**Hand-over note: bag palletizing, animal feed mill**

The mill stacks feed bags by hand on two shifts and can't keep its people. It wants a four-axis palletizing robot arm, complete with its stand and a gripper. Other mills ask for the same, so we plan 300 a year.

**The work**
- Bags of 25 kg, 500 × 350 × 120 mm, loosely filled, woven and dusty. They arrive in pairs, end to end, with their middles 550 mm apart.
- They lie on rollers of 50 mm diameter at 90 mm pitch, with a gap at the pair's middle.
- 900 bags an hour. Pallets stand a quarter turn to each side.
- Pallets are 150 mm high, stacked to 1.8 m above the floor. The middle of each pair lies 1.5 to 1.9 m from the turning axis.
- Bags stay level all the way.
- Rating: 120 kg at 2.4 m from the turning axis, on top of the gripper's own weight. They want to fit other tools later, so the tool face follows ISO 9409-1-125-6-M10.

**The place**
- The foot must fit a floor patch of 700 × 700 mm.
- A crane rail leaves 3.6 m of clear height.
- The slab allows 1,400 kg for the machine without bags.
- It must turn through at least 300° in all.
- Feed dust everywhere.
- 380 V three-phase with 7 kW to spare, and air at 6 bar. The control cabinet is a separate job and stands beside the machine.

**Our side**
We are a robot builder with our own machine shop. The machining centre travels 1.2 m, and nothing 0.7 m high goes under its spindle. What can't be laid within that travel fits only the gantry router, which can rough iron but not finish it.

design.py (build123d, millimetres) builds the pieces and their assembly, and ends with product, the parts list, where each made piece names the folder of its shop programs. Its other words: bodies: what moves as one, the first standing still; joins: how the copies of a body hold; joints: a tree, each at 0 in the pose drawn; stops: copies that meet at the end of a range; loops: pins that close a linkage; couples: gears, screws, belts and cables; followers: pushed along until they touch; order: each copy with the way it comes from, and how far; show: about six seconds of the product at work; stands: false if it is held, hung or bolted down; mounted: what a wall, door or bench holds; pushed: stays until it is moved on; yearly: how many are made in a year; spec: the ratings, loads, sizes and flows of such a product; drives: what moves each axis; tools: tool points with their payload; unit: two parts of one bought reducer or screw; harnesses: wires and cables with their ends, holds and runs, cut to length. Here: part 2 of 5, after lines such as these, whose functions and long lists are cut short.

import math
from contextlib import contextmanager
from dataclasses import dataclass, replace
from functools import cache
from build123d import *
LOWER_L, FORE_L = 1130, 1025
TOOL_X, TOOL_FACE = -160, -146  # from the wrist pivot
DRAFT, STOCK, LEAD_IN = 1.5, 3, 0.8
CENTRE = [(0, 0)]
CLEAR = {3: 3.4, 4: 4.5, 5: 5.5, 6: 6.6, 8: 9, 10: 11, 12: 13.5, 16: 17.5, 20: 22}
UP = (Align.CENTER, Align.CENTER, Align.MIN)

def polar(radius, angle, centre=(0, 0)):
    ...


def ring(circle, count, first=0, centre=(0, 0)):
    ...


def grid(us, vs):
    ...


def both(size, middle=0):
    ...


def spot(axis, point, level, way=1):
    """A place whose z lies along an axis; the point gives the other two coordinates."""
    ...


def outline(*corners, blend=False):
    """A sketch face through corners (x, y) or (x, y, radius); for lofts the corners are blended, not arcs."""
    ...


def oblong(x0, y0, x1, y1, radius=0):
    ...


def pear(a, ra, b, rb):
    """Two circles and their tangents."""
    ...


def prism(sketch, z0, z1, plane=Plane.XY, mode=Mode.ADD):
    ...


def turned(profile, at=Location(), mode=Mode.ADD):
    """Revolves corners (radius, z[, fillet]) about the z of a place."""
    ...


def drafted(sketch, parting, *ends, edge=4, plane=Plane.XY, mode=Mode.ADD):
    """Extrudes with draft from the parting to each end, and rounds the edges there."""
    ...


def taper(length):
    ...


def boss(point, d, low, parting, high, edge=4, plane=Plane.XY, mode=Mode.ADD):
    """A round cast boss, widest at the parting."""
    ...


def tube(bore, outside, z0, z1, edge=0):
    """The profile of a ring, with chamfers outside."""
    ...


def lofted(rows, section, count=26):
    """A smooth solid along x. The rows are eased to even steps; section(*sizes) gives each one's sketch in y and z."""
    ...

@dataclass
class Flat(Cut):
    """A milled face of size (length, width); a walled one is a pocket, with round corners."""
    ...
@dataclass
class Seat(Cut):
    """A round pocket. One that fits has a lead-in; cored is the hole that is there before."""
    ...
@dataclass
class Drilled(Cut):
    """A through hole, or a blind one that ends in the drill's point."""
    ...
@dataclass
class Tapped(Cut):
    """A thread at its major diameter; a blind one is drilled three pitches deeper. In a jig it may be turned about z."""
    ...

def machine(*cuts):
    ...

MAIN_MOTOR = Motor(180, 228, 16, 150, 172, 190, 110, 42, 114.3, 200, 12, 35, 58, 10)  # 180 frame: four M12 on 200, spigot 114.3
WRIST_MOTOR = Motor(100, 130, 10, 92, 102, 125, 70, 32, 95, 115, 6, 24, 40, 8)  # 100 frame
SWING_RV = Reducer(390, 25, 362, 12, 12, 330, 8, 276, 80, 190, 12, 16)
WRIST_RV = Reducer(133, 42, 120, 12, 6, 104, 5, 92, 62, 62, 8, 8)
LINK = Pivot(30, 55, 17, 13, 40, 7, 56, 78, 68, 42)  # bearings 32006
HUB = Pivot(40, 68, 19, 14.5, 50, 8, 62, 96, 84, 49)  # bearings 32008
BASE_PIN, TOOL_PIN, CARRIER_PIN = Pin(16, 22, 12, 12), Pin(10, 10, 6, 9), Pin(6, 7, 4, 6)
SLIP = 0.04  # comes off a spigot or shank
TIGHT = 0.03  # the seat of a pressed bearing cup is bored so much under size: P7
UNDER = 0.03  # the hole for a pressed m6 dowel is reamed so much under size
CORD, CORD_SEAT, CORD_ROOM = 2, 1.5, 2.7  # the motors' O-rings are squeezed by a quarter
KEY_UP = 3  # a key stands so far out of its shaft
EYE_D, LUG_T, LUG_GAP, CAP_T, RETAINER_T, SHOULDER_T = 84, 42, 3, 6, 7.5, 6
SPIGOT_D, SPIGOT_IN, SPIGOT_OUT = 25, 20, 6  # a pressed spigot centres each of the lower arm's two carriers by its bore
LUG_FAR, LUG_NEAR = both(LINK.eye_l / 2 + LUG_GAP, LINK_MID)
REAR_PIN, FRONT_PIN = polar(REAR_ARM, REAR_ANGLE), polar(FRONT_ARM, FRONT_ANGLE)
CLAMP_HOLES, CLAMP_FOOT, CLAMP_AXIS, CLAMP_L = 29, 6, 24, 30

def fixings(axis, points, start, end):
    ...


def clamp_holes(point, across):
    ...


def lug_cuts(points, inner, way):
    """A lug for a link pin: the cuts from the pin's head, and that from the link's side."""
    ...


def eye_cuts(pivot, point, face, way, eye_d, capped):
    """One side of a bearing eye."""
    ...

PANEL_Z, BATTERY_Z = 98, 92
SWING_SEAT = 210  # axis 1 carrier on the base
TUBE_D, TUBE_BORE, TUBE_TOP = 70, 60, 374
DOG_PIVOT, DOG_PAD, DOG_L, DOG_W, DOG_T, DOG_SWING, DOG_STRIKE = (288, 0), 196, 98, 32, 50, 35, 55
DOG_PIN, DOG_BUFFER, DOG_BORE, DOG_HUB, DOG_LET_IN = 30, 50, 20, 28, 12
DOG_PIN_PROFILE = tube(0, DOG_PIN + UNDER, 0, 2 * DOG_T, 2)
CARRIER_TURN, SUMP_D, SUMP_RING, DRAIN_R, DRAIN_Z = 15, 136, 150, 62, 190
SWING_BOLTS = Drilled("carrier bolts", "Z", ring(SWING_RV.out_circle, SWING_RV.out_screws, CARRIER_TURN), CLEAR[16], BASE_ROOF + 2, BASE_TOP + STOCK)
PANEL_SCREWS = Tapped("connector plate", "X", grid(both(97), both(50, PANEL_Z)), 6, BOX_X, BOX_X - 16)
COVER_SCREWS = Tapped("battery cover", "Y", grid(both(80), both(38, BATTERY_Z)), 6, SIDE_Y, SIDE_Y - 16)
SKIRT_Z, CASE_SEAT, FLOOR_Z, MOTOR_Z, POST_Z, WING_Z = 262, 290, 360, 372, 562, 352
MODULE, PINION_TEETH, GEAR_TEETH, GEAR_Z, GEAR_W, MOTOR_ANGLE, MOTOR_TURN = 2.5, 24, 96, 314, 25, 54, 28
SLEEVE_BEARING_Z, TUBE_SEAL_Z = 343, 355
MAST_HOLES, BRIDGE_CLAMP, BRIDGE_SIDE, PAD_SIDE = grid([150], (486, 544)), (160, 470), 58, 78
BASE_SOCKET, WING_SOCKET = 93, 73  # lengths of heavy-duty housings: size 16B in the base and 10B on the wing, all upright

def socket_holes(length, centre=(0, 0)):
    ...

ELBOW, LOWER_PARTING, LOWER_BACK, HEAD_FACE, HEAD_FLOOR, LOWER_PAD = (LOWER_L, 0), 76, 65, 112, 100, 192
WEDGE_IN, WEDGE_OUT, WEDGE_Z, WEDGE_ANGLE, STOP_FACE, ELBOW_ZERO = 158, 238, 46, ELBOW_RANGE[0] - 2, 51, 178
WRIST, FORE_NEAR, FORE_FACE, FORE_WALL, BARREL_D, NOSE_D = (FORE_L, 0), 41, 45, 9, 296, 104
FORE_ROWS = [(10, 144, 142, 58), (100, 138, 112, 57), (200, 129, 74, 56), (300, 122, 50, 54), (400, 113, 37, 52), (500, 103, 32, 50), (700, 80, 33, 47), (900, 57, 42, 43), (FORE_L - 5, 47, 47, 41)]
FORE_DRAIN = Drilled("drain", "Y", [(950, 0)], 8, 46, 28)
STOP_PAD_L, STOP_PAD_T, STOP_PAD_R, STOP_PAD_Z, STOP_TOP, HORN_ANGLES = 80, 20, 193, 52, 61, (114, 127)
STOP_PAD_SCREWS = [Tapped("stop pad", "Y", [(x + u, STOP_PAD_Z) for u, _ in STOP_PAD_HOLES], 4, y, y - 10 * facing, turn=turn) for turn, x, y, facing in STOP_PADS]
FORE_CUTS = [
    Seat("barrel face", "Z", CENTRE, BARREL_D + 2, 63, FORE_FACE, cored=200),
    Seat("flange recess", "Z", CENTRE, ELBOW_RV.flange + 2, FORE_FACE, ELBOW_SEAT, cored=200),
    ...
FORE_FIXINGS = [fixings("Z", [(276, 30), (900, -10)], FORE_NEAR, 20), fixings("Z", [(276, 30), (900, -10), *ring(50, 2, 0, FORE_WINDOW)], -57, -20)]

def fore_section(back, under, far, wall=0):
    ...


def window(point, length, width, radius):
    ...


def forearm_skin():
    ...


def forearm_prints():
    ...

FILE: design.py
@cache
def forearm_room():
    with BuildPart() as room:
        add(lofted([*FORE_ROWS[1:-1], (955, 52, 44, 42)], lambda *sizes: fore_section(*sizes, FORE_WALL)))
        boss((0, 0), BARREL_D - 4, -60, 0, 60, 0, mode=Mode.SUBTRACT)
        add(forearm_prints())
    return room.part


def make_forearm():
    with BuildPart() as arm:
        add(forearm_skin())
        add(forearm_room(), mode=Mode.SUBTRACT)
        machine(*FORE_CUTS, *FORE_FIXINGS, *STOP_PAD_SCREWS, FORE_DRAIN)
    return arm.part


# ---------------------------------------------------------------- levelling links and bell crank
LINK_HALF, LINK_DEEP, LINK_WEB, LINK_BOW = 18, 26, 8, 75
ROD_BOSSES = [92 + k * (FORE_L - 184) / 4 for k in range(5)]
ROD_FIXINGS = fixings("Z", grid(ROD_BOSSES, [0]), LINK_HALF + 2, -LINK_HALF - 2)


def link_cuts(length):
    """The eye at the bell crank has its cap on the far side, the other eye on the near side."""
    half = LINK.eye_l / 2
    return [*eye_cuts(LINK, (0, 0), half, 1, EYE_D, False), *eye_cuts(LINK, (length, 0), half, 1, EYE_D, True),
            Seat("shoulder bores", "Z", [(0, 0), (length, 0)], LINK.outside - 7, SHOULDER_T / 2, -SHOULDER_T / 2 - 1),
            *eye_cuts(LINK, (0, 0), -half, -1, EYE_D, True), *eye_cuts(LINK, (length, 0), -half, -1, EYE_D, False)]


def link_eyes(length):
    for x in (0, length):
        boss((x, 0), EYE_D, -LINK.eye_l / 2 - STOCK, 0, LINK.eye_l / 2 + STOCK)


@cache
def front_rod_skin():
    with BuildPart() as rod:
        edge = [(0, 39, 6), (85, LINK_DEEP - 2, 150), (FORE_L - 85, LINK_DEEP - 2, 150), (FORE_L, 39, 6)]
        drafted(outline(*[(x, -y, r) for x, y, r in edge], *edge[::-1]), 0, *both(LINK_HALF))
        link_eyes(FORE_L)
        for way, (first, last) in grid((-1, 1), list(zip(ROD_BOSSES, ROD_BOSSES[1:]))):
            drafted(oblong(first + 22, -15, last - 22, 15, 14), way * (LINK_HALF + 1), way * LINK_WEB, mode=Mode.SUBTRACT)
        for x in ROD_BOSSES:
            boss((x, 0), 34, -LINK_HALF - 2, 0, LINK_HALF + 2, 3)
    return rod.part


def make_front_rod():
    with BuildPart() as rod:
        add(front_rod_skin())
        machine(*link_cuts(FORE_L), ROD_FIXINGS)
    return rod.part


def bow(share, offset=0):
    """A point beside the rear link's arc, from -1 at one eye to 1 at the other."""
    radius = LINK_BOW / 2 + LOWER_L ** 2 / 8 / LINK_BOW
    return polar(radius + offset, 90 - share * math.degrees(math.asin(LOWER_L / 2 / radius)), (LOWER_L / 2, LINK_BOW - radius))


BOW_FIXINGS = fixings("Z", [bow(share) for share in (-0.82, 0, 0.82)], LINK_HALF + 6, -LINK_HALF - 6)


def arc_strip(points, half):
    with BuildSketch(mode=Mode.PRIVATE) as strip:
        SlotArc(Edge.make_three_point_arc(*points), 2 * half)
    return strip.face()


def bowed_strip(first, last, half):
    return arc_strip([bow(first), bow((first + last) / 2), bow(last)], half)


@cache
def rear_link_skin():
    with BuildPart() as link:
        drafted(bowed_strip(-1, 1, LINK_DEEP), 0, *both(LINK_HALF + 3))
        link_eyes(LOWER_L)
        for way in (-1, 1):
            for first, last in ((-0.72, -0.1), (0.1, 0.72)):
                drafted(bowed_strip(first, last, 16), way * (LINK_HALF + 4), way * LINK_WEB, mode=Mode.SUBTRACT)
        for point in BOW_FIXINGS.points:
            boss(point, 30, -LINK_HALF - 6, 0, LINK_HALF + 6, 2)
    return link.part


def make_rear_link():
    with BuildPart() as link:
        add(rear_link_skin())
        machine(*link_cuts(LOWER_L), BOW_FIXINGS)
    return link.part


CRANK_MID, CRANK_FACE, CRANK_HUB = LUG_NEAR + LUG_T / 2, LUG_NEAR + LUG_T, 132
APEX_SCREWS = Tapped("apex bracket", "Z", [(-140, 212), (-120, 190)], 6, CRANK_FACE, CRANK_FACE - 15)
CRANK_CUTS = [*lug_cuts([FRONT_PIN, REAR_PIN], LUG_NEAR, 1), *eye_cuts(HUB, (0, 0), LUG_NEAR + HUB.eye_l, 1, CRANK_HUB, True),
              Seat("shoulder bore", "Z", CENTRE, HUB.outside - 7, LUG_NEAR + (HUB.eye_l + SHOULDER_T) / 2, LUG_NEAR + 27),
              Seat("bracket pad", "Z", [(-130, 201)], 62, CRANK_FACE + STOCK + 1, CRANK_FACE), APEX_SCREWS,
              *eye_cuts(HUB, (0, 0), LUG_NEAR, -1, CRANK_HUB, False)]
CRANK_FIXINGS = fixings("Z", [(-60, 108), (10, 102), (120, 108)], CRANK_MID + 6, CRANK_MID - 19)


@cache
def bell_crank_skin():
    with BuildPart() as crank:
        drafted(outline((-56, -22, 8), (40, -46, 8), (104, 38, 200), (*polar(28, -60, REAR_PIN), 8), (*polar(28, 100, REAR_PIN), 8), (0, 138, 300),
                        (*polar(28, 45, FRONT_PIN), 8), (*polar(28, 215, FRONT_PIN), 8), (-104, 86, 300)), CRANK_MID, *both(19, CRANK_MID), edge=5)
        drafted(outline((-122, 186, 6), (-66, 60, 20), (0, 20, 20), (76, 40, 20), (196, 150, 6), (-6, 118, 200)), CRANK_MID + 20, CRANK_MID + 6, mode=Mode.SUBTRACT)
        boss((0, 0), CRANK_HUB, LUG_NEAR - STOCK, CRANK_MID, LUG_NEAR + HUB.eye_l + STOCK, 12)
        fillet(crank.edges(Select.NEW), 3)
        drafted(arc_strip([polar(84, angle) for angle in (52, 84, 116)], 6), CRANK_MID, CRANK_MID + 16, edge=3)  # ridge over the hub
        # the horn reaches past the lower arm's head to the forearm's pads
        flanks = [[(*polar(taper(LUG_NEAR + 6 - STOP_TOP), angle + side, polar(r, angle)), 6) for r in both(STOP_PAD_L / 2 + 2, STOP_PAD_R)] for angle, side in zip(HORN_ANGLES, (-90, 90))]
        drafted(outline(*flanks[0], *flanks[1][::-1]), LUG_NEAR + 6, WEDGE_Z, edge=1)
        drafted(pear(APEX_SCREWS.points[0], 12, APEX_SCREWS.points[1], 12), CRANK_MID, CRANK_FACE + STOCK, edge=0)
        for pin in (FRONT_PIN, REAR_PIN):
            boss(pin, EYE_D, LUG_NEAR - STOCK, CRANK_MID, CRANK_FACE + STOCK)
    return crank.part


def make_bell_crank():
    with BuildPart() as crank:
        add(bell_crank_skin())
        machine(*CRANK_CUTS, CRANK_FIXINGS)
    return crank.part


# ---------------------------------------------------------------- wrist housing: origin on its pivot, y up
CUP_D, CUP_BORE, CUP_FACE, FORK_IN, FORK_OUT = 166, 134, -30, 48, 92
CUP_AXIS = spot("Y", (TOOL_X, 0), 0)
CUP_SCREWS = Tapped("motor flange", "Y", ring(150, 8, 22.5, (TOOL_X, 0)), 8, CUP_FACE, CUP_FACE + 18)
WRIST_PAD, WRIST_PAD_HOLES = 91, grid((-112, -74), (-16, 4))
WRIST_CUTS = [
    Seat("cup face", "Y", [(TOOL_X, 0)], CUP_D + 4, CUP_FACE - 9, CUP_FACE, cored=120),
    Seat("flange pilot", "Y", [(TOOL_X, 0)], CUP_BORE, CUP_FACE, CUP_FACE + 26, fit=True, cored=120), CUP_SCREWS,
    *lug_cuts([FRONT_PIN], LUG_FAR, -1),
    *[cut for way in (1, -1) for cut in (
        Seat("fork face", "Z", CENTRE, NOSE_D + 8, way * (FORK_OUT + STOCK + 1), way * FORK_OUT),
        Tapped("cap screws", "Z", ring(HUB.circle, 4, 45), 5, way * FORK_OUT, way * (FORK_OUT - 13)),
        Flat("bracket pad", "Z", [(-93, -6)], (72, 52), way * (WRIST_PAD + STOCK + 1), way * WRIST_PAD, walled=True),
        Tapped("bracket screws", "Z", WRIST_PAD_HOLES, 6, way * WRIST_PAD, way * (WRIST_PAD - 16)))],
    Seat("cap pilot", "Z", CENTRE, HUB.outside, -FORK_OUT, 4 - FORK_OUT, fit=True)]
SHAFT_BORE = Seat("shaft bore", "Z", CENTRE, HUB.outside, FORK_OUT, FORK_IN - 2, fit=True)  # wide enough for the boring head to reach through to the sleeve's bore
SLEEVE_BORE = Seat("sleeve bore", "Z", CENTRE, HUB.shank, 4 - FORK_OUT, 2 - FORK_IN, fit=True)
WRIST_FIXINGS = fixings("Z", [(-178, 215), (-125, 172), (-50, 82)], LUG_FAR, LUG_FAR - LUG_T)
WRIST_BRACE = outline((*polar(30, 190, FRONT_PIN), 8), (-204, 208, 60), (-212, 112, 8), (-150, 100, 8), (-124, 144, 6), (-24, 26, 8), (4, 44, 8), (-126, 194, 200), (*polar(30, 10, FRONT_PIN), 8))
WRIST_BEAM = oblong(-170, -34, 0, 22, 8)


@cache
def wrist_cup():
    with BuildPart() as cup:
        turned([(0, CUP_FACE - 5), (CUP_D / 2, CUP_FACE - 5), (CUP_D / 2, 124, 60), (34, 192, 20), (0, 198)], CUP_AXIS)
    return cup.part


@cache
def wrist_skin():
    with BuildPart() as housing:
        add(wrist_cup())
        # the cup is open to the rear and to the far side, for the motor's plugs
        prism(oblong(TOOL_X + 30, 24, 0, 220, 12), -100, 100, mode=Mode.SUBTRACT)
        prism(oblong(24, -120, 220, -30, 12), -260, 0, Plane.YZ, Mode.SUBTRACT)
        drafted(WRIST_BRACE, 60, FORK_IN + 1, LUG_FAR - 1)
        drafted(pear((-182, 160), 38, FRONT_PIN, 24), 60, LUG_FAR - LUG_T + 1, 68, edge=6)
        boss(FRONT_PIN, EYE_D, LUG_FAR - LUG_T - STOCK, 60, LUG_FAR + STOCK)
        for way in (-1, 1):
            drafted(WRIST_BEAM, way * (FORK_IN + 2), way * 80)
            drafted(oblong(-124, -26, -62, 14, 7), way * 70, way * (WRIST_PAD + STOCK), edge=0)
            boss((0, 0), NOSE_D + 2, *sorted((way * FORK_IN, way * FORK_IN, way * (FORK_OUT + STOCK))))
        turned([(0, -60), (64, -60), (64, -8), (68, -4), (68, 30), (72, 40), (72, 120, 50), (28, 181, 15), (0, 186)], CUP_AXIS, Mode.SUBTRACT)
    return housing.part


def make_wrist_housing():
    with BuildPart() as housing:
        add(wrist_skin())
        machine(*WRIST_CUTS, SHAFT_BORE, SLEEVE_BORE, WRIST_FIXINGS)
    return housing.part


# ---------------------------------------------------------------- turned pieces of the pivots; z = 0 is the lug's inner face
def lathed(profile, *cuts):
    with BuildPart() as piece:
        turned(profile)
        if cuts:
            machine(*cuts)
    return piece.part


def cone_back(pivot):
    """Where the first bearing's inner ring stops on the pin."""
    return LUG_GAP + (pivot.eye_l - SHOULDER_T) / 2 - pivot.width


def pin_tip(pivot):
    return cone_back(pivot) + 2 * pivot.width + SHOULDER_T - 0.5


def journal(pivot, shoulder, tip):
    r, seat = (pivot.shank - SLIP / 2) / 2, pivot.bore / 2
    return [(r, shoulder - 0.5), (r - 0.5, shoulder), (seat, shoulder), (seat, tip - 1.5), (seat - 0.8, tip), (0, tip)]


def retainer_thread(tip, points=CENTRE):
    return Tapped("retainer", "Z", points, 8, tip, tip - 21)


def cap_holes(pivot, top):
    return Drilled("screws", "Z", ring(pivot.circle, 4, 45), CLEAR[5], top, top - CAP_T)


def pin_head(pivot, face):
    return [(0, face - CAP_T), (pivot.cap / 2 - 0.5, face - CAP_T), (pivot.cap / 2, face - CAP_T + 0.5), (pivot.cap / 2, face), ((pivot.shank - SLIP / 2) / 2, face)]


def cap_profile(pivot):
    r, room = (pivot.outside - TIGHT - SLIP) / 2, pivot.retainer / 2 + 2
    return [(0, 0.5), (room, 0.5), (room, -3), (r - 0.5, -3), (r, -2.5), (r, 0), (pivot.cap / 2, 0), (pivot.cap / 2, CAP_T - 0.5), (pivot.cap / 2 - 0.5, CAP_T), (0, CAP_T)]


def retainer_profile(pivot):
    return [*tube(CLEAR[8], pivot.retainer, 0, RETAINER_T, 0.5)[:-1], (8.96, RETAINER_T), (CLEAR[8] / 2, RETAINER_T - 4.46)]  # countersunk for ISO 10642 M8


WRIST_CONE = FORE_FACE - cone_back(HUB) + LUG_GAP  # the wrist's inner rings end this far from the middle
SLEEVE_L, HUB_FLANGE = 48, HEAD_FLOOR - LUG_NEAR + LUG_GAP
LINK_PIN = [*pin_head(LINK, -LUG_T), *journal(LINK, cone_back(LINK), pin_tip(LINK))]
SPIGOT_FIT = (SPIGOT_D - SLIP) / 2
HUB_PIN = [(0, HUB_FLANGE - 14), (SPIGOT_FIT - 1, HUB_FLANGE - 14), (SPIGOT_FIT, HUB_FLANGE - 13), (SPIGOT_FIT, HUB_FLANGE), (55, HUB_FLANGE), (55, HUB_FLANGE + 13),
           (54, HUB_FLANGE + 14), (36, HUB_FLANGE + 14), (33, 0), ((HUB.shank - SLIP / 2) / 2, 0), *journal(HUB, cone_back(HUB), pin_tip(HUB))]
HUB_PIN_HOLES = Drilled("screws", "Z", ring(90, 6), CLEAR[8], HUB_FLANGE, HUB_FLANGE + 14)
# The horn meets its pads far beside the bell crank's bearings, which then pull hard on their retainer: it has three screws
CRANK_RETAINER, CRANK_RETAINER_HOLES = tube(0, HUB.retainer, 0, RETAINER_T, 0.5), Drilled("screws", "Z", ring(24, 3), CLEAR[8], RETAINER_T, 0, sunk=17.92)
HUB_PIN_THREADS = retainer_thread(pin_tip(HUB), CRANK_RETAINER_HOLES.points)
SHIM_T = 1  # shims between the wrist shaft's end and its retainer set the preload; they are changed from outside, under the cap
WRIST_TIP = WRIST_CONE + SLEEVE_L - SHIM_T
FORK_SEAT = (HUB.outside - SLIP / 2) / 2
WRIST_SHAFT = [*pin_head(HUB, -FORK_OUT)[:-1], (FORK_SEAT, -FORK_OUT), (FORK_SEAT, -FORK_IN - 3), (FORK_SEAT - 1, -FORK_IN - 2), ((HUB.shank - SLIP / 2) / 2, -FORK_IN - 2), *journal(HUB, -WRIST_CONE, WRIST_TIP)]
LINK_SPACER, HUB_SPACER = tube(LINK.bore + 0.2, 37, 0, SHOULDER_T, 0.3), tube(HUB.bore + 0.2, 48, 0, SHOULDER_T, 0.3)  # they set the preload, and are stocked in steps of 0.02
WRIST_GAP = 2 * (WRIST_CONE - HUB.width)
WRIST_SLEEVE = tube(HUB.bore + SLIP, HUB.shank - SLIP, 0, SLEEVE_L, 0.8)
CARRIER_SPIGOT = [(0, -SPIGOT_IN), (SPIGOT_D / 2 - 1, -SPIGOT_IN), (SPIGOT_D / 2 + UNDER, 1 - SPIGOT_IN), (SPIGOT_D / 2 + UNDER, -1), (SPIGOT_FIT, -0.5),
                  (SPIGOT_FIT, SPIGOT_OUT - 1), (SPIGOT_FIT - 1, SPIGOT_OUT), (0, SPIGOT_OUT)]


def make_link_pin():
    return lathed(LINK_PIN, retainer_thread(pin_tip(LINK)), cap_holes(LINK, -LUG_T))


def make_hub_pin():
    return lathed(HUB_PIN, HUB_PIN_THREADS, HUB_PIN_HOLES)


def make_wrist_shaft():
    return lathed(WRIST_SHAFT, retainer_thread(WRIST_TIP), cap_holes(HUB, -FORK_OUT))


def make_link_cap():
    return lathed(cap_profile(LINK), cap_holes(LINK, CAP_T))


def make_hub_cap():
    return lathed(cap_profile(HUB), cap_holes(HUB, CAP_T))


def make_link_retainer():
    return lathed(retainer_profile(LINK))


def make_hub_retainer():
    return lathed(retainer_profile(HUB))


def make_crank_retainer():
    return lathed(CRANK_RETAINER, CRANK_RETAINER_HOLES)


def make_link_spacer():
    return lathed(LINK_SPACER)


def make_hub_spacer():
    return lathed(HUB_SPACER)


def make_carrier_spigot():
    return lathed(CARRIER_SPIGOT)


def make_wrist_sleeve():
    return lathed(WRIST_SLEEVE)


# ---------------------------------------------------------------- axis 1: tube, gears and stop dog
TUBE_COLLAR = SWING_BOLTS.start
TUBE_SEAT = TUBE_D + 0.09  # this press fit alone holds the tube up, and keeps the grease of axis 1 in
CABLE_TUBE = [(TUBE_BORE / 2 + 2, TUBE_COLLAR - 6), (39, TUBE_COLLAR - 6), (39, TUBE_COLLAR), (TUBE_SEAT / 2, TUBE_COLLAR), (TUBE_SEAT / 2, SWING_SEAT - 6), (TUBE_D / 2 - 0.05, SWING_SEAT - 4),
              (TUBE_D / 2 - 0.05, TUBE_TOP - 3), (TUBE_D / 2 - 1, TUBE_TOP), (TUBE_BORE / 2 + 2, TUBE_TOP), (TUBE_BORE / 2, TUBE_TOP - 4), (TUBE_BORE / 2, TUBE_COLLAR - 2)]
BACKLASH, SLEEVE_D, PINION_W = 0.1, 80, GEAR_W + 3
SLEEVE_JOURNAL, GEAR_BORE = SLEEVE_D + 0.012, SLEEVE_D + 0.03  # k5: the bearing's inner ring turns under the load, so it is the tight one
GEAR_HOLES = Drilled("screws", "Z", ring(102, 6), CLEAR[8], GEAR_W - 9, 0)
GEAR_RECESS = Seat("screw heads", "Z", CENTRE, 122, GEAR_W, GEAR_HOLES.start)
GEAR_SPACER = tube(SLEEVE_D + 0.2, 87, 0, SLEEVE_BEARING_Z - GEAR_Z - GEAR_HOLES.start, 0.3)  # the bearing's inner ring is pressed down to it
GEAR_BLANK = [*tube(GEAR_BORE, MODULE * (GEAR_TEETH + 2), 0, GEAR_W)[:-1], (GEAR_RECESS.size / 2, GEAR_W), (GEAR_RECESS.size / 2, GEAR_RECESS.end), (GEAR_BORE / 2, GEAR_RECESS.end)]
PINION_Z = MAIN_MOTOR.shaft_l - PINION_W
PINION_BLANK = [(MAIN_MOTOR.shaft / 2, 6), (24, 6), (25, 7), (25, PINION_Z), *tube(MAIN_MOTOR.shaft, MODULE * (PINION_TEETH + 2), PINION_Z, MAIN_MOTOR.shaft_l)[1:]]
DOG_OUTLINE = pear((0, 0), DOG_W / 2, (DOG_W / 2 - DOG_L, 0), DOG_W / 2)
DOG_CUTS = [Flat("step", "Z", [(-2, 0)], (44, 60), DOG_T, DOG_HUB, walled=True), Drilled("pivot", "Z", CENTRE, DOG_BORE, DOG_HUB, 0, reamed=True)]


def gear_outline(teeth):
    """Involute teeth of 20 degrees, one of them centred on x."""
    pitch, roll = MODULE * teeth / 2, lambda a: math.degrees(math.tan(a) - a)
    base, root, tip = pitch * math.cos(math.radians(20)), pitch - 1.25 * MODULE, pitch + MODULE
    half = lambda r: 90 / teeth - math.degrees(BACKLASH / 2 / pitch) + roll(math.radians(20)) - roll(math.acos(min(base / r, 1)))
    radii, edges = [max(base, root) + (tip - max(base, root)) * share for share in (0, 0.15, 0.4, 0.7, 1)], []
    for k in range(teeth):
        middle = 360 * k / teeth
        for side in (-1, 1):
            edges.append(Edge.make_spline([polar(r, middle + side * half(r)) for r in radii]))
            if root < base:
                edges.append(Edge.make_line(*[polar(r, middle + side * half(r)) for r in (root, base)]))
        edges.append(Edge.make_line(polar(tip, middle - half(tip)), polar(tip, middle + half(tip))))
        edges.append(Edge.make_line(polar(root, middle + half(root)), polar(root, middle + 360 / teeth - half(root))))
    return Face(Wire(edges))


def keyway(motor, z0, z1):
    prism(oblong(0, -motor.key / 2, motor.shaft / 2 + KEY_UP + 0.3, motor.key / 2), z0, z1, mode=Mode.SUBTRACT)  # DIN 6885


def make_cable_tube():
    return lathed(CABLE_TUBE)


def make_gear_spacer():
    return lathed(GEAR_SPACER)


def make_centre_gear():
    with BuildPart() as gear:
        prism(gear_outline(GEAR_TEETH), 0, GEAR_W)
        Hole(GEAR_BORE / 2)
        machine(GEAR_RECESS, GEAR_HOLES)
    return gear.part


def make_pinion():
    with BuildPart() as pinion:
        prism(gear_outline(PINION_TEETH), PINION_Z, MAIN_MOTOR.shaft_l)
        turned([(0, 6), *PINION_BLANK[1:4], (0, PINION_Z)])
        Hole(MAIN_MOTOR.shaft / 2)
        keyway(MAIN_MOTOR, 0, MAIN_MOTOR.shaft_l)
    return pinion.part


def make_dog_pin():
    return lathed(DOG_PIN_PROFILE)


def make_stop_dog():
    with BuildPart() as dog:
        prism(DOG_OUTLINE, 0, DOG_T)
        machine(*DOG_CUTS)
    return dog.part


# ---------------------------------------------------------------- axis 4: flanges, with z up from the wrist pivot
WRIST_MOTOR_Z, WRIST_SEAT = CUP_FACE + 6, -58
WRIST_OUTPUT = WRIST_SEAT - WRIST_RV.output
MOTOR_FLANGE = [(21, WRIST_SEAT + 12), (WRIST_RV.pilot / 2, WRIST_SEAT + 12), (WRIST_RV.pilot / 2, WRIST_SEAT + LEAD_IN), (WRIST_RV.pilot / 2 + LEAD_IN, WRIST_SEAT), (WRIST_RV.flange / 2, WRIST_SEAT),
                (WRIST_RV.flange / 2, WRIST_SEAT + 12), (CUP_D / 2 - 1, WRIST_SEAT + 12), (CUP_D / 2, WRIST_SEAT + 13), (CUP_D / 2, CUP_FACE), ((CUP_BORE - 3 * SLIP) / 2, CUP_FACE), ((CUP_BORE - 3 * SLIP) / 2, WRIST_MOTOR_Z - 1), (CUP_BORE / 2 - 1, WRIST_MOTOR_Z),
                (WRIST_MOTOR.spigot / 2 + CORD_ROOM, WRIST_MOTOR_Z), (WRIST_MOTOR.spigot / 2 + CORD_ROOM, WRIST_MOTOR_Z - CORD_SEAT),
                (WRIST_MOTOR.spigot / 2, WRIST_MOTOR_Z - CORD_SEAT), (WRIST_MOTOR.spigot / 2, WRIST_MOTOR_Z - 5), (21, WRIST_MOTOR_Z - 5)]
CUP_HOLES = Drilled("housing screws", "Z", ring(150, 8, 22.5), CLEAR[8], WRIST_SEAT + 12, CUP_FACE)
WRIST_MOTOR_SCREWS = Tapped("motor", "Z", ring(WRIST_MOTOR.circle, 4, 45), 6, WRIST_MOTOR_Z, WRIST_MOTOR_Z - 13)

WRIST_CASE_SCREWS = Tapped("reducer case", "Z", ring(WRIST_RV.circle, WRIST_RV.screws), 6, WRIST_SEAT, WRIST_SEAT + 16)
WRIST_PORTS = [Tapped("grease port", "Y", [(-12, CUP_FACE - 8)], 8, way * CUP_D / 2, way * (CUP_D / 2 - 12)) for way in (-1, 1)]  # fill and vent
CARRIER_CLOCK, TOOL_CLOCK = 22.5, 30  # pilots centre the tool flange and the gripper, and diamond pins at these angles only turn them
TOOL_ZERO, CARRIER_DOWEL = [polar(73, 135)], [polar(35, CARRIER_CLOCK)]  # at the zero of axis 4, a pin of 6 goes through both flanges
MOTOR_FLANGE_CUTS = [CUP_HOLES, WRIST_CASE_SCREWS, WRIST_MOTOR_SCREWS, *WRIST_PORTS, *[Drilled("grease way", "Y", port.points, 5, port.end, port.way * 13, blind=True) for port in WRIST_PORTS],
                     Drilled("zero pin", "Z", TOOL_ZERO, 6, CUP_HOLES.start, CUP_FACE, reamed=True)]
# ISO 9409-1-125-6-M10: outside 160, recess 80 H7 and 8 deep, six M10 and a 10 dowel on 125
TOOL_RECESS, RECESS_FLOOR, TOOL_HOLES, TOOL_DOWEL = 80, TOOL_FACE + 8, ring(125, 6), [polar(62.5, TOOL_CLOCK)]
TOOL_FLANGE = [(10, RECESS_FLOOR), (TOOL_RECESS / 2, RECESS_FLOOR), (TOOL_RECESS / 2, TOOL_FACE + LEAD_IN), (TOOL_RECESS / 2 + LEAD_IN, TOOL_FACE), *tube(0, 160, TOOL_FACE, WRIST_OUTPUT + 3, 1)[1:-1],
               (WRIST_RV.carrier / 2 + LEAD_IN, WRIST_OUTPUT + 3), (WRIST_RV.carrier / 2, WRIST_OUTPUT + 3 - LEAD_IN), (WRIST_RV.carrier / 2, WRIST_OUTPUT), (10, WRIST_OUTPUT)]
OUTPUT_HOLES = Drilled("carrier screws", "Z", ring(WRIST_RV.out_circle, WRIST_RV.out_screws), CLEAR[8], RECESS_FLOOR, WRIST_OUTPUT)
OUTPUT_HEADS = Seat("screw heads", "Z", OUTPUT_HOLES.points, 15, RECESS_FLOOR, RECESS_FLOOR + 8.5)
TOOL_THREADS = Tapped("tool", "Z", TOOL_HOLES, 10, TOOL_FACE, WRIST_OUTPUT + 3, blind=False)
TOOL_FLANGE_CUTS = [OUTPUT_HOLES, TOOL_THREADS, Drilled("dowel", "Z", TOOL_DOWEL, TOOL_PIN.head, TOOL_FACE, WRIST_OUTPUT + 3, reamed=True),
                    Drilled("zero pin", "Z", TOOL_ZERO, 6, TOOL_FACE, WRIST_OUTPUT + 3, reamed=True), Drilled("carrier dowel", "Z", CARRIER_DOWEL, CARRIER_PIN.shank - UNDER, WRIST_OUTPUT, RECESS_FLOOR, reamed=True)]


def make_motor_flange():
    return lathed(MOTOR_FLANGE, *MOTOR_FLANGE_CUTS)


def make_tool_flange():
    return lathed(TOOL_FLANGE, OUTPUT_HEADS, *TOOL_FLANGE_CUTS)


# ---------------------------------------------------------------- covers, brackets and board
SHEET_T, BRACKET_T, GASKET_T, GASKET_GAP, GAP_SPACER = 3, 5, 3, 2, 10  # spacers at the screws stop the gaskets' squeeze at a third
PANEL_SOCKETS, PANEL_AIR, PANEL_EARTH, TONGUE_SCREWS = grid(both(56), [-1]), (0, 28), (-20, 2), grid(both(22), [-24])
SOCKET_WAY, SOCKET_HOLES, SOCKET_BACK, SOCKET_H, BULKHEAD = (35, 86), socket_holes(BASE_SOCKET), 10, 29, 16.4
TONGUE_L, TONGUE_Z, TONGUE_HALF = 190, -44, 37
APEX_X, APEX_TOP, APEX_W, APEX_HALF = -113, 300, 150, 38
WRIST_CLAMP, HOSE_CLAMP, SHELF_TOP, TWIN_BORES = (136, -12), (244, -28), 55, both(15)  # forward and up from the wrist pivot
MAST_CLAMP, MAST_TOP, SWIVEL_X = (-50, 720), 765, -110  # forward of axis 1 and up; the mast stands behind the post
SHELF_L, SHELF_LINE = 50, BRACKET_T + CLAMP_AXIS
BOARD, BOARD_HOLES, STANDOFF_L = (112, 66, 1.6), grid(both(51), both(28)), 10
CELL_ROWS = both(12)
HOLDER_HOLES = [(x, row + y) for row in CELL_ROWS for x, y in ((9.25, -5.995), (-37.23, 5.995))]


def plate(sketch, thickness, *holes):
    """A flat piece; holes are (diameter, points)."""
    with BuildPart() as piece:
        with BuildSketch():
            add(sketch)
            for d, points in holes:
                with Locations(*points):
                    Circle(d / 2, mode=Mode.SUBTRACT)
        extrude(amount=thickness)
    return piece.part


@dataclass
class Bracket:
    """Sheet with one bend. The foot lies on z = 0 and runs to -y from the heel, through its corners; the leg rises along z over a span of x."""
    span: tuple
    heel: float
    corners: list
    leg: float
    foot_holes: list
    leg_holes: list
    leg_hole: float = CLEAR[6]
    t: float = BRACKET_T

    @property
    def radius(self):
        return self.t + 1

    def foot(self, end):
        """Its outline, with the bend's width carried on to an end."""
        return outline((self.span[1], end), (self.span[0], end), *self.corners)


def angle_bracket(b):
    start = b.heel - b.radius - b.t - 1
    with BuildPart() as bracket:
        prism(b.foot(start), 0, b.t)
        prism(outline((start, 0), (b.heel, 0, b.radius + b.t), (b.heel, b.leg), (b.heel - b.t, b.leg), (b.heel - b.t, b.t, b.radius), (start, b.t)), *b.span, Plane.YZ)
        machine(Drilled("foot", "Z", b.foot_holes, CLEAR[6], b.t, 0), Drilled("leg", "Y", b.leg_holes, b.leg_hole, b.heel, b.heel - b.t))
    return bracket.part


def turned_over(points):
    return [(-x, y) for x, y in points]


TONGUE = Bracket(both(TONGUE_HALF), 0, grid(both(TONGUE_HALF), [-31]), TONGUE_L, [(x, TONGUE_Z - y) for x, y in TONGUE_SCREWS], clamp_holes((0, TONGUE_L - 18), 0), t=SHEET_T)
APEX_BRACKET = Bracket(both(APEX_HALF), 0, grid(both(APEX_HALF), [177 - APEX_TOP]), 48, [(APEX_X - x, y - APEX_TOP) for x, y in APEX_SCREWS.points], clamp_holes((0, CRANK_FACE + BRACKET_T - APEX_W), 0))
WRIST_BRACKET = Bracket(both(37, HOSE_CLAMP[0]), SHELF_TOP, [(207, 8, 6), (156, 27, 10), (124, 27, 10), (60, 12, 5), (60, -24, 5), (120, -52, 10), (160, -52, 10), (207, -44, 20), (281, -44, 6)], SHELF_L,
                        turned_over(WRIST_PAD_HOLES) + clamp_holes(WRIST_CLAMP, 90) + clamp_holes(HOSE_CLAMP, 0), [(HOSE_CLAMP[0] + x, SHELF_LINE) for x in TWIN_BORES], BULKHEAD)
CABLE_MAST = Bracket(both(18, SWIVEL_X), MAST_TOP, [(-128, 640, 40), (-168, 556, 40), (-168, 472, 6), (-132, 472, 6), (-120, 560, 40), (-80, 700, 20), (-12, 704, 6), (-12, 736, 6), (-92, 736, 4)], SHELF_L,
                     turned_over(MAST_HOLES) + clamp_holes(MAST_CLAMP, 0), [(SWIVEL_X, SHELF_LINE)], BULKHEAD)


PANEL_OUTLINE, PANEL_HOLES = oblong(-107, -64, 107, 64, 8), [(y, z - PANEL_Z) for y, z in PANEL_SCREWS.points]
COVER_OUTLINE, COVER_HOLES = oblong(-90, -52, 90, 52, 8), [(x, z - BATTERY_Z) for x, z in COVER_SCREWS.points]


def make_plate_gasket():
    return plate(PANEL_OUTLINE - oblong(-84, -58, 84, 56, 12), GASKET_T, (GAP_SPACER, PANEL_HOLES))


def make_cover_gasket():
    return plate(COVER_OUTLINE - oblong(-66, -40, 66, 40, 12), GASKET_T, (GAP_SPACER, COVER_HOLES))


def make_connector_plate():
    return plate(PANEL_OUTLINE - [window(point, *SOCKET_WAY, 2) for point in PANEL_SOCKETS], SHEET_T, (CLEAR[6], PANEL_HOLES + TONGUE_SCREWS + [PANEL_EARTH]), (BULKHEAD, [PANEL_AIR]),
                 (CLEAR[4], [(x + u, y + v) for x, y in PANEL_SOCKETS for u, v in SOCKET_HOLES]))


def make_battery_cover():
    return plate(COVER_OUTLINE, SHEET_T, (CLEAR[6], COVER_HOLES), (CLEAR[3], BOARD_HOLES))


def make_cable_tongue():
    return angle_bracket(TONGUE)


def make_apex_bracket():
    return angle_bracket(APEX_BRACKET)


def make_wrist_bracket():
    return angle_bracket(WRIST_BRACKET)


def make_cable_mast():
    return angle_bracket(CABLE_MAST)


def make_battery_board():
    return plate(window((0, 0), *BOARD[:2], 0), BOARD[2], (3.2, BOARD_HOLES), (2.64, HOLDER_HOLES))


# ---------------------------------------------------------------- gripper: z up, with 0 at the tool flange, x along the bags
# It takes two bags of 25 kg, 500 x 350 x 120: shut, the lower bars are 352 apart and the tines 9 degrees off level. With its own 60 kg that is within the arm's 120.
# It hangs on spacers, and what stands on its decks keeps near axis 4: however that is turned, it clears the forearm on its upper stop.
ADAPTER_T, DECK_T, STRAP_T, WASHER_T, RAIL_SPACER, END_CAP_T = 12, 6, 10, 2, 15, 3
RAIL, RAIL_L, RAIL_Y = 40, 870, 105
FRAME_HALF = RAIL_Y + RAIL / 2
BEAM_W, BEAM_H, BEAM_L, BEAM_X, STATION_X = 30, 60, 520, 140, 275
RAIL_TOP = -ADAPTER_T - RAIL_SPACER
RAIL_Z = RAIL_TOP - RAIL  # undersides
BEAM_Z = RAIL_Z - BEAM_H
JAW_Y, JAW_DROP, JAW_D, JAW_TILT, BLOCK_BOLTS = 190, 40, 20, 36, 20
BUSH_D, BUSH_FLANGE = 23, 1.5
ARM_T, ARM_HUB, ARM_X = 15, 30, BEAM_X + BEAM_W / 2 + BUSH_FLANGE + 0.3
BAR, BAR_L, BAR_AT = 25, 400, (55, 145)
FINGER_D, FINGER_AT, FINGER_TOP, FINGER_KNEE, FINGER_BEND, FINGER_R, TINE_L = 16, [90 * k for k in range(-2, 3)], 38, 220, 98, 28, 180
LEVER_R, LEVER_LEAN, LEVER_T, CYLINDER_X, CYLINDER_D, SWING_STROKE, CLEVIS_PIN, CLEVIS_W = 78.8, 24, 15, 48, 66, 50, 12, 30
LEVER_PIN = polar(LEVER_R, 90 + LEVER_LEAN, (JAW_Y, BEAM_Z - JAW_DROP))
HANGER_T, HANGER_X, HANGER_DROP = 22, CYLINDER_D / 2 + BUSH_FLANGE + 0.3, 40
TRUNNION = (-RAIL_Y, RAIL_Z - HANGER_DROP)  # lower than the lever's pin, so that the barrel clears the rail
PRESS_L, PRESS_STROKE, PRESS_BOLTS, PAD_BOLTS = 110, 60, grid(both(20), both(14)), grid(both(20), [0])
PAD_L, PAD_W, PAD_T, PAD_LIP = 280, 120, 2, 16
VALVE_X, VALVE_BOLTS, BOX_AT, BOX_BOLTS = (118, 62), grid(both(28), both(38)), 14, grid(both(49), both(39))  # on each deck, toward the wrist
HOSE_WAY, SUPPLY_X, GLANDS = 82, -28, (-28, 0, 28)
LEAD_CLAMPS = {"hose end": (VALVE_X[0] + SUPPLY_X, RAIL_Y), "cable end": (BOX_AT + GLANDS[0], -80)}  # they keep the pull of axis 4 off fitting and gland
STRAP_HOLES, PRESS_THREADS = Drilled("press", "Z", PRESS_BOLTS, CLEAR[6], STRAP_T, 0), Tapped("screws", "Z", PRESS_BOLTS, 6, 0, -13)
PAD_THREADS = Drilled("screws", "Z", PAD_BOLTS, 6, -PRESS_L - PRESS_STROKE - 14, -PRESS_L - PRESS_STROKE - 2)
STRAP_BOLTS = grid(both(BEAM_X), both(BLOCK_BOLTS))
FRAME_BOLTS = grid(both(BEAM_X), both(RAIL_Y))
HANGER_BOLTS = [(s * x, -s * RAIL_Y) for s in (1, -1) for x in both(HANGER_X + HANGER_T / 2, CYLINDER_X)]
ADAPTER_BOLTS = grid(both(95), both(RAIL_Y))
ADAPTER_OUTLINE = oblong(-115, -FRAME_HALF, 115, FRAME_HALF, 12)
ADAPTER_CUTS = [Drilled("tool screws", "Z", TOOL_HOLES, CLEAR[10], -ADAPTER_T, 0, sunk=22.4), Drilled("rail bolts", "Z", ADAPTER_BOLTS, CLEAR[8], 0, -ADAPTER_T),
                Drilled("dowel", "Z", TOOL_DOWEL, TOOL_PIN.shank - UNDER, 0, -ADAPTER_T, reamed=True), Drilled("centring plug", "Z", CENTRE, 20, 0, -ADAPTER_T, reamed=True),
                Drilled("way for the zero pin", "Z", TOOL_ZERO, 8, 0, -ADAPTER_T)]
CENTRING_PLUG = [(0, -11), (9.4, -11), (10.025, -9.5), (10.025, 0), ((TOOL_RECESS - SLIP) / 2, 0), ((TOOL_RECESS - SLIP) / 2, 6.5), (TOOL_RECESS / 2 - 0.5, 7), (0, 7)]
RAIL_HOLES = Drilled("bolts", "Z", [(x, 0) for x in (*both(95), *[s + x for s in both(STATION_X) for x, y in FRAME_BOLTS + HANGER_BOLTS if y < 0])], CLEAR[8], RAIL / 2, -RAIL / 2)
BEAM_HOLES = Drilled("bolts", "Z", [(x, 0) for y in (BLOCK_BOLTS, RAIL_Y, *both(BLOCK_BOLTS, JAW_Y)) for x in both(y)], CLEAR[8], BEAM_H / 2, -BEAM_H / 2)
BLOCK_OUTLINE = outline((-31, JAW_DROP, 1), (-31, -24, 24), (31, -24, 24), (31, JAW_DROP, 1))
HANGER_OUTLINE = outline((-20, HANGER_DROP, 1), (-20, -20, 18), (20, -20, 18), (20, HANGER_DROP, 1))
BLOCK_CUTS = [Seat("bush", "Z", CENTRE, BUSH_D, 0, -BEAM_W - 1, fit=True), Tapped("bolts", "Y", grid(both(BLOCK_BOLTS), [-BEAM_W / 2]), 8, JAW_DROP, JAW_DROP - 23)]
HANGER_CUTS = [Seat("bush", "Z", CENTRE, BUSH_D, 0, -HANGER_T - 1, fit=True), Tapped("bolt", "Y", [(0, -HANGER_T / 2)], 8, HANGER_DROP, HANGER_DROP - 17)]
JAW_SHAFT = tube(0, JAW_D, *both(ARM_X + ARM_T + 2), 1)
SHAFT_HOLES = Drilled("cross pins", "Y", grid([0], (*both(ARM_X + ARM_T / 2), CYLINDER_X)), 6, JAW_D / 2, -JAW_D / 2)
ARM_OUTLINE = outline((-ARM_HUB, -ARM_HUB, ARM_HUB - 1), (BAR_AT[1] + 16, -ARM_HUB, 3), (BAR_AT[1] + 16, 0, 14), (4, ARM_HUB, ARM_HUB), (-ARM_HUB, ARM_HUB, ARM_HUB - 1))
ARM_WINDOW = pear((74, -7), 9, (104, -9), 8)
ARM_CUTS = [Drilled("shaft", "Z", CENTRE, JAW_D + 0.02, ARM_T, 0, reamed=True), Drilled("cross pin", "Y", [(0, ARM_T / 2)], 6, ARM_HUB, -ARM_HUB),
            Tapped("bars", "Y", grid(BAR_AT, [ARM_T / 2]), 8, -ARM_HUB, 18 - ARM_HUB)]
LEVER_EYE = polar(LEVER_R, 90 + LEVER_LEAN + JAW_TILT)
LEVER_OUTLINE = pear((0, 0), 24, LEVER_EYE, 14)
LEVER_CUTS = [Drilled("shaft", "Z", CENTRE, JAW_D + 0.02, LEVER_T, 0, reamed=True), Drilled("clevis pin", "Z", [LEVER_EYE], CLEVIS_PIN, LEVER_T, 0, reamed=True),
              Drilled("cross pin", "Y", [(0, LEVER_T / 2)], 6, -24, 30)]
BAR_CUTS = [Drilled("fingers", "X", grid([0], FINGER_AT), FINGER_D + 0.25, BAR / 2, -BAR / 2), Drilled("finger pins", "Y", grid([0], FINGER_AT), 5, BAR / 2, -BAR / 2),
            Drilled("screws", "Y", grid([0], both(ARM_X + ARM_T / 2)), CLEAR[8], BAR / 2, -BAR / 2)]
DECK_THREADS = [Tapped("valves and box", "Z", sorted({(middle + x, y) for middle in VALVE_X for x, y in VALVE_BOLTS}) + [(BOX_AT + x, y) for x, y in BOX_BOLTS], 4, DECK_T, 0, blind=False),
                Tapped("clamps", "Z", [q for p in LEAD_CLAMPS.values() for q in clamp_holes(p, 0)], 6, DECK_T, 0, blind=False)]


def profile_section(width, height, slots, deep):
    """The corners of a T-slot section: a slot in top and bottom, and one in each side at each of the given heights."""
    tee = [(-4, 0), (-4, 3), (-7, 3), (-7, deep - 4), (-3, deep), (3, deep), (7, deep - 4), (7, 3), (4, 3), (4, 0)]
    half = [(2 - width / 2, -height / 2), *[(u, v - height / 2) for u, v in tee], (width / 2 - 2, -height / 2), (width / 2, 2 - height / 2),
            *[(width / 2 - v, at + u) for at in slots for u, v in tee], (width / 2, height / 2 - 2)]
    return half + [(-u, -v) for u, v in half]


RAIL_SECTION = profile_section(RAIL, RAIL, [0], 12), [ring(7, 8)]
BEAM_SECTION = profile_section(BEAM_W, BEAM_H, both(15), 9), [[(-11, -5), (11, -5), (11, 5), (-11, 5)], *[ring(7, 8, 0, (0, z)) for z in both(15)]]


def extrusion(section, length, holes):
    with BuildPart() as piece:
        with BuildSketch(Plane.YZ):
            Polygon(*section[0], align=None)
            for hollow in section[1]:
                Polygon(*hollow, align=None, mode=Mode.SUBTRACT)
        extrude(amount=length / 2, both=True)
        machine(holes)
    return piece.part


def milled(sketch, z0, z1, *cuts):
    with BuildPart() as piece:
        prism(sketch, z0, z1)
        machine(*cuts)
    return piece.part


def make_adapter_plate():
    return milled(ADAPTER_OUTLINE, -ADAPTER_T, 0, *ADAPTER_CUTS)


def make_centring_plug():
    return lathed(CENTRING_PLUG)


def make_rail():
    return extrusion(RAIL_SECTION, RAIL_L, RAIL_HOLES)


def make_cross_beam():
    return extrusion(BEAM_SECTION, BEAM_L, BEAM_HOLES)


def make_end_cap():
    with BuildPart() as cap:
        prism(window((0, 0), BEAM_W, BEAM_H, 2), 0, END_CAP_T)
        prism(window((0, 0), 22.06, 10.06, 1), -8, 0)  # its peg is tight in the beam's middle hollow
    return cap.part


def deck_blank():
    return plate(oblong(-155, -FRAME_HALF, 155, FRAME_HALF, 8), DECK_T, (CLEAR[8], FRAME_BOLTS + HANGER_BOLTS), (44, [(HOSE_WAY, 0)]))


def make_deck():
    with BuildPart() as deck:
        add(deck_blank())
        machine(*DECK_THREADS)
    return deck.part


def strap_blank():
    return plate(oblong(-155, -34, 155, 34, 6), STRAP_T, (CLEAR[8], STRAP_BOLTS), (44, grid(both(HOSE_WAY), [0])))


def make_strap():
    with BuildPart() as strap:
        add(strap_blank())
        machine(STRAP_HOLES)
    return strap.part


def make_bearing_block():
    return milled(BLOCK_OUTLINE, -BEAM_W, 0, *BLOCK_CUTS)


def make_hanger():
    return milled(HANGER_OUTLINE, -HANGER_T, 0, *HANGER_CUTS)


def make_jaw_shaft():
    return lathed(JAW_SHAFT, SHAFT_HOLES)


def make_swing_arm():
    return milled(ARM_OUTLINE - ARM_WINDOW, 0, ARM_T, *ARM_CUTS)


def make_jaw_lever():
    return milled(LEVER_OUTLINE, 0, LEVER_T, *LEVER_CUTS)


def make_finger_bar():
    return milled(window((0, 0), BAR, BAR, 0), *both(BAR_L / 2), *BAR_CUTS)


def make_finger():
    with BuildPart() as finger:
        with BuildLine() as path:
            FilletPolyline((FINGER_TOP, 0), (FINGER_KNEE, 0), polar(TINE_L, -FINGER_BEND, (FINGER_KNEE, 0)), radius=FINGER_R)
        with BuildSketch(Plane.YZ.offset(FINGER_TOP)):
            Circle(FINGER_D / 2)
        sweep(path=path.wire())
        chamfer(finger.faces().filter_by(GeomType.PLANE).edges(), 2)
        machine(Drilled("pin", "Y", [(BAR_AT[0], 0)], 5, FINGER_D, -FINGER_D))  # at the upper bar, where the finger is not bent by its load
    return finger.part


def make_press_plate():
    with BuildPart() as pad:
        half = [(PAD_W / 2, -PAD_T, 2 * PAD_T), (PAD_W / 2, PAD_LIP), (PAD_W / 2 - PAD_T, PAD_LIP), (PAD_W / 2 - PAD_T, 0, PAD_T)]
        prism(outline(*half, *[(-c[0], *c[1:]) for c in half[::-1]]), *both(PAD_L / 2), Plane.YZ)
        machine(Drilled("screws", "Z", PAD_BOLTS, CLEAR[6], 0, -PAD_T))
    return pad.part


# ---------------------------------------------------------------- bought: motors, with the shaft along z from the flange
ANGLED_POWER, ANGLED_SIGNAL, STRAIGHT_SOCKET = (26, 24, 30), (20, 20, 26), (18, 16, 0)  # diameter, rise and reach of the M23 and M17 sockets


def socket_levels(m):
    return 58 - m.length, 2 - m.length - m.encoder_l / 2


def motor_stator(m):
    with BuildPart() as stator:
        with BuildSketch(Plane.XY.offset(-m.flange_t)):
            Rectangle(m.flange, m.flange)
            Circle(m.corners / 2, mode=Mode.INTERSECT)
        extrude(amount=m.flange_t)
        with BuildSketch(Plane.XY.offset(38 - m.length)):
            Rectangle(m.body, m.body)
            Rectangle(m.body_corners, m.body_corners, rotation=45, mode=Mode.INTERSECT)
            with PolarLocations(m.body / 2, 4), Locations(*grid([0], both(0.16 * m.body))):
                Rectangle(6, 0.06 * m.body, mode=Mode.SUBTRACT)  # grooves between the ribs of each side
        extrude(amount=m.length - 38 - m.flange_t)
        turned([(0, 0), ((m.spigot - SLIP) / 2, 0), ((m.spigot - SLIP) / 2, 3.5), (m.spigot / 2 - 0.5, 4), (0, 4)])
        Hole(m.shaft / 2 + 3.04)
        turned(tube(0, 0.6 * m.body + 2, 48 - m.length, -m.flange_t - 4), mode=Mode.SUBTRACT)
        machine(Drilled("screws", "Z", ring(m.circle, 4, 45), CLEAR[m.screw], 0, -m.flange_t))
    return stator.part


def motor_brake(m):
    with BuildPart() as brake:
        with BuildSketch(Plane.XY.offset(-m.length)):
            Rectangle(m.body - 2, m.body - 2)
            Rectangle(m.body_corners - 2, m.body_corners - 2, rotation=45, mode=Mode.INTERSECT)
            Circle(m.shaft / 2 + 3.1, mode=Mode.SUBTRACT)
        extrude(amount=38)
    return brake.part


def motor_encoder(m):
    with BuildPart() as encoder:
        turned([(0, -m.length - m.encoder_l), (m.encoder / 2, -m.length - m.encoder_l, 4), (m.encoder / 2, -m.length), (6, -m.length), (6, -m.length - 16), (0, -m.length - 16)], Rot(Z=180))
        turned(tube(0, 22, m.encoder / 2 - 8, m.body / 2), spot("X", (0, socket_levels(m)[1]), 0))
    return encoder.part


def motor_rotor(m):
    neck, drum, tip = m.shaft / 2 + 3, 0.3 * m.body, m.shaft_l - 0.5
    with BuildPart() as rotor:
        turned([(0, -m.length - 14), (5, -m.length - 14), (5, 2 - m.length), (neck, 2 - m.length), (neck, 48.1 - m.length), (drum, 48.1 - m.length), (drum, -m.flange_t - 4.1), (neck, -m.flange_t - 4.1),
                (neck, 6), ((m.shaft - SLIP / 2) / 2, 6), ((m.shaft - SLIP / 2) / 2, tip - 1), (m.shaft / 2 - 1, tip), (0, tip)])
        prism(oblong(0, 0.01 - m.key / 2, m.shaft / 2 + KEY_UP, m.key / 2 - 0.01), 11, tip - 3)
        machine(retainer_thread(tip))
    return rotor.part


def motor_socket(d, rise, reach):
    """A swivelling angled socket, or a straight one without reach, that stands on z = 0."""
    with BuildPart() as socket:
        Cylinder(d / 2, rise + d / 2 * bool(reach), align=UP)
        if reach:
            turned(tube(0, d - 2, 0, reach), spot("X", (0, rise), 0))
    return socket.part


# ---------------------------------------------------------------- bought: reducers, with z from the case's seat toward the output
MAIN_GEAR_L, WRIST_GEAR_L, SLEEVE_COLLAR = 108, 85, 246


def race(r):
    """Section, and both ends, of the pair of main bearings."""
    return round(r.carrier / 20), 3 - r.back, r.output - 24


def case_holes(r, tapped=False):
    return Drilled("screws", "Z", ring(r.circle, r.screws), r.screw if tapped else CLEAR[r.screw], r.flange_t, 0)


def carrier_holes(r, through=False):
    holes = ring(r.out_circle, r.out_screws)
    return Drilled("screws", "Z", holes, CLEAR[r.out_screw], 8 - r.back, r.output) if through else Tapped("screws", "Z", holes, r.out_screw, r.output, r.output - 2.25 * r.out_screw)


def reducer_case(r, tapped=False):
    (b, z0, z1), pilot, inside, nose = race(r), (r.pilot - SLIP) / 2, r.carrier / 2 + 0.5, r.output - 11
    tail = [(pilot - 4, -r.back), (pilot - 4, -12), (pilot, -12)] if r.back > 12 else [(pilot, -r.back)]
    return lathed([(inside, -r.back), *tail, (pilot, -4.2), (pilot - 1.6, -4.2), (pilot - 1.6, -1.4), (pilot, -1.4), (pilot, 0), (r.flange / 2, 0), (r.flange / 2, r.flange_t), (pilot, r.flange_t),
                   (pilot, nose), (inside + 3, nose), (inside + 3, nose - 7), (inside, nose - 7), (inside, z1 - b), (inside - b + 1, z1 - b), (inside - b + 1, z0 + b), (inside, z0 + b)], case_holes(r, tapped))


def reducer_bearing(r):
    b = race(r)[0]
    return lathed(tube(r.carrier - 2 * b + 0.08, r.carrier + 1, 0, b))


def reducer_seal(r):
    return lathed(tube(r.carrier - 1, r.carrier + 7, r.output - 18, r.output - 11))


def reducer_o_ring(r):
    with BuildPart() as cord:
        with Locations((0, 0, -2.8)):
            Torus(r.pilot / 2 - 0.62, CORD / 2)
    return cord.part


GREASE_WAYS = Drilled("grease ways", "Z", ring(2 * DRAIN_R, 3), 10, SWING_RV.output, -SWING_RV.back - SWING_RV.tail)  # beside the crankshafts
DOWEL_HOLE = Drilled("dowel", "Z", [(x, -y) for x, y in CARRIER_DOWEL], CARRIER_PIN.head + 0.02, WRIST_RV.output, WRIST_RV.output - CARRIER_PIN.head_l - 1)


def reducer_carrier(r, bore, *more, through=False, hollow=False, pilot=0):
    (b, z0, z1), rim, back, holes = race(r), (r.carrier - SLIP) / 2, -r.back - r.tail, carrier_holes(r, through)
    cuts = [holes, *more, *[Seat("heads", "Z", holes.points, 19, back, holes.start)] * through, *[Seat("pilot", "Z", CENTRE, SPIGOT_D, r.output, r.output - pilot, fit=True)] * bool(pilot)]
    end = [(bore / 2 + 5, r.output), (bore / 2 + 5, CASE_SEAT - SLEEVE_COLLAR - 0.05), (bore / 2, CASE_SEAT - SLEEVE_COLLAR - 0.05)] if hollow else [(0, r.output), (0, r.output - pilot - 6), (bore / 2, r.output - pilot - 6)]
    return lathed([(bore / 2, back), (rim, back), (rim, z0 - 0.04), (r.carrier / 2 - b, z0 - 0.04), (r.carrier / 2 - b, z1 + 0.04), (rim, z1 + 0.04), (rim, r.output - 1), (rim - 1, r.output), *end], *cuts)


def input_gear(m, length):
    with BuildPart() as gear:
        turned([(m.shaft / 2, 6), (m.shaft / 2 + 7, 6), (m.shaft / 2 + 7, m.shaft_l + 8), (12, m.shaft_l + 12), (12, length - 18), (m.shaft / 2 + 7, length - 18), (m.shaft / 2 + 7, length),
                (7, length), (7, length - 9), (4.5, length - 9), (4.5, m.shaft_l), (m.shaft / 2, m.shaft_l)])
        keyway(m, 0, m.shaft_l)
    return gear.part


SLEEVE_THREADS = Drilled("gear", "Z", GEAR_HOLES.points, 8, GEAR_Z, GEAR_Z - 10)


def make_swing_input_sleeve():
    r, foot, shoulder = SLEEVE_D / 2, SLEEVE_COLLAR - 6, CASE_SEAT + SWING_RV.back + 5.05
    return lathed([(36.5, foot), (r + 4, foot), (r + 4, SLEEVE_COLLAR), (r, SLEEVE_COLLAR), (r, shoulder), (r + 5, shoulder), (r + 5, GEAR_Z - 10), (60, GEAR_Z - 10), (60, GEAR_Z),
                   (SLEEVE_JOURNAL / 2, GEAR_Z), (SLEEVE_JOURNAL / 2, SLEEVE_BEARING_Z + 9), (r - 1, SLEEVE_BEARING_Z + 10), (36.5, SLEEVE_BEARING_Z + 10)], SLEEVE_THREADS)


# ---------------------------------------------------------------- bought: bearings, seals and screws
def bearing_cup(p):
    r = p.outside / 2
    return lathed([(r - 5.4, 0), (r, 0, 1), (r, p.cup), (r - 1.8, p.cup)])


def bearing_cone(p):
    r = p.outside / 2 - 0.04
    return lathed([(p.bore / 2, 0), (p.bore / 2 + 4, 0), (p.bore / 2 + 4, 2), (r - 5.4 + 7.2 / p.cup, 2), (r - 1.8, p.cup), (p.bore / 2 + 6.5, p.width - 2), (p.bore / 2 + 6.5, p.width), (p.bore / 2, p.width, 1)])


def make_sleeve_bearing():
    return lathed([*tube(94, 99.99, 0, 10, 0.5), (47, 7), (48, 6), (48, 4), (47, 3)])


def make_sleeve_bearing_inner_ring():
    return lathed([(SLEEVE_D / 2, 0, 0.6), (43, 0), (43, 3), (46.94, 3), (47.96, 4.02), (47.96, 5.98), (46.94, 7), (43, 7), (43, 10), (SLEEVE_D / 2, 10, 0.6)])


def lip_seal(shaft, outside, width):
    r, rim = shaft / 2, outside / 2
    return lathed([(r + 1, 0), (rim, 0), (rim, width), (rim - 2, width), (rim - 2, 2), (r + 2.5, 2), (r + 2.5, width - 1), (r - 0.15, width - 2)])


def hex_socket(flats, z0, z1):
    prism(outline(*ring(flats / math.cos(math.pi / 6), 6)), z0, z1, mode=Mode.SUBTRACT)


def shank(d, length):
    return [(0, -length), (d / 2 - 0.5, -length), (d / 2, 0.5 - length)]


def cap_screw(d, length):
    head, key = {3: (5.5, 2.5), 4: (7, 3), 6: (10, 5), 8: (13, 6), 10: (16, 8), 12: (18, 10), 16: (24, 14)}[d]
    with BuildPart() as screw:
        turned([*shank(d, length), (d / 2, 0), (head / 2, 0), (head / 2, 0.9 * d), (head / 2 - 0.1 * d, d), (0, d)])
        hex_socket(key, 0.45 * d, d)
    return screw.part


def button_screw(d, length):
    head, key = {5: (9.5, 3), 6: (10.5, 4)}[d]
    with BuildPart() as screw:
        turned([*shank(d, length), (d / 2, 0), (head / 2, 0), (head / 2, 0.08 * d), (0.45 * head, 0.22 * d), (0.22 * head, 0.55 * d), (0, 0.55 * d)])
        hex_socket(key, 0.15 * d, d)
    return screw.part


def sunk_screw(d, length):
    with BuildPart() as screw:
        turned([*shank(d, length), (d / 2, -0.62 * d), (1.12 * d, 0), (0, 0)])
        hex_socket({8: 5, 10: 6}[d], -0.44 * d, 0)
    return screw.part


def hexagon(flats, height, bore=0, stud=None):
    with BuildPart() as piece:
        with BuildSketch():
            RegularPolygon(flats / 2, 6, major_radius=False)
        extrude(amount=height)
        if stud:
            turned([*shank(*stud), (stud[0] / 2, 0), (0, 0)])
        if bore:
            Hole(bore / 2)
    return piece.part


def dowel(d, length, bore=0):
    return lathed(tube(bore, d, 0, length, d / 10))


def locating_pin(p, diamond=False):
    """DIN 6321, on its shoulder; the diamond pin bears only on two lands across x."""
    r, k = p.head / 2 - 0.005, p.head / BASE_PIN.head
    with BuildPart() as pin:
        turned([(0, 0), (r, 0), (r, p.head_l - 5 * k), (r - 1.5 * k, p.head_l), (0, p.head_l)])
        if diamond:
            prism(outline((-11 * k, 0), (0, -6.5 * k), (11 * k, 0), (0, 6.5 * k)), 0, p.head_l, mode=Mode.INTERSECT)
        turned([*shank(p.shank, p.shank_l), (p.shank / 2, 0), (0, 0)])
    return pin.part


def make_eye_bolt():
    with BuildPart() as bolt:
        turned([*shank(16, 27), (8, 0), (17.5, 0), (17.5, 6), (4, 12), (0, 12)])
        with Locations(Location((0, 0, 32), (90, 0, 0))):
            Torus(24.5, 7)
    return bolt.part


def make_grease_plug():
    with BuildPart() as plug:
        turned([*shank(10, 10), (5, 0), (7, 0), (7, 3), (0, 3)])
        hex_socket(5, -2, 3)
    return plug.part


def shoulder_screw(d, length):
    thread, thread_l, head, head_h = {12: (10, 16, 18, 9), 20: (16, 22, 30, 14)}[d]
    with BuildPart() as screw:
        turned([*shank(thread, thread_l), (thread / 2, 0), (d / 2 - 0.03, 0), (d / 2 - 0.03, length + 0.25), (head / 2, length + 0.25), (head / 2, length + head_h), (0, length + head_h)])
        hex_socket(d / 2, length + head_h / 2, length + head_h)
    return screw.part
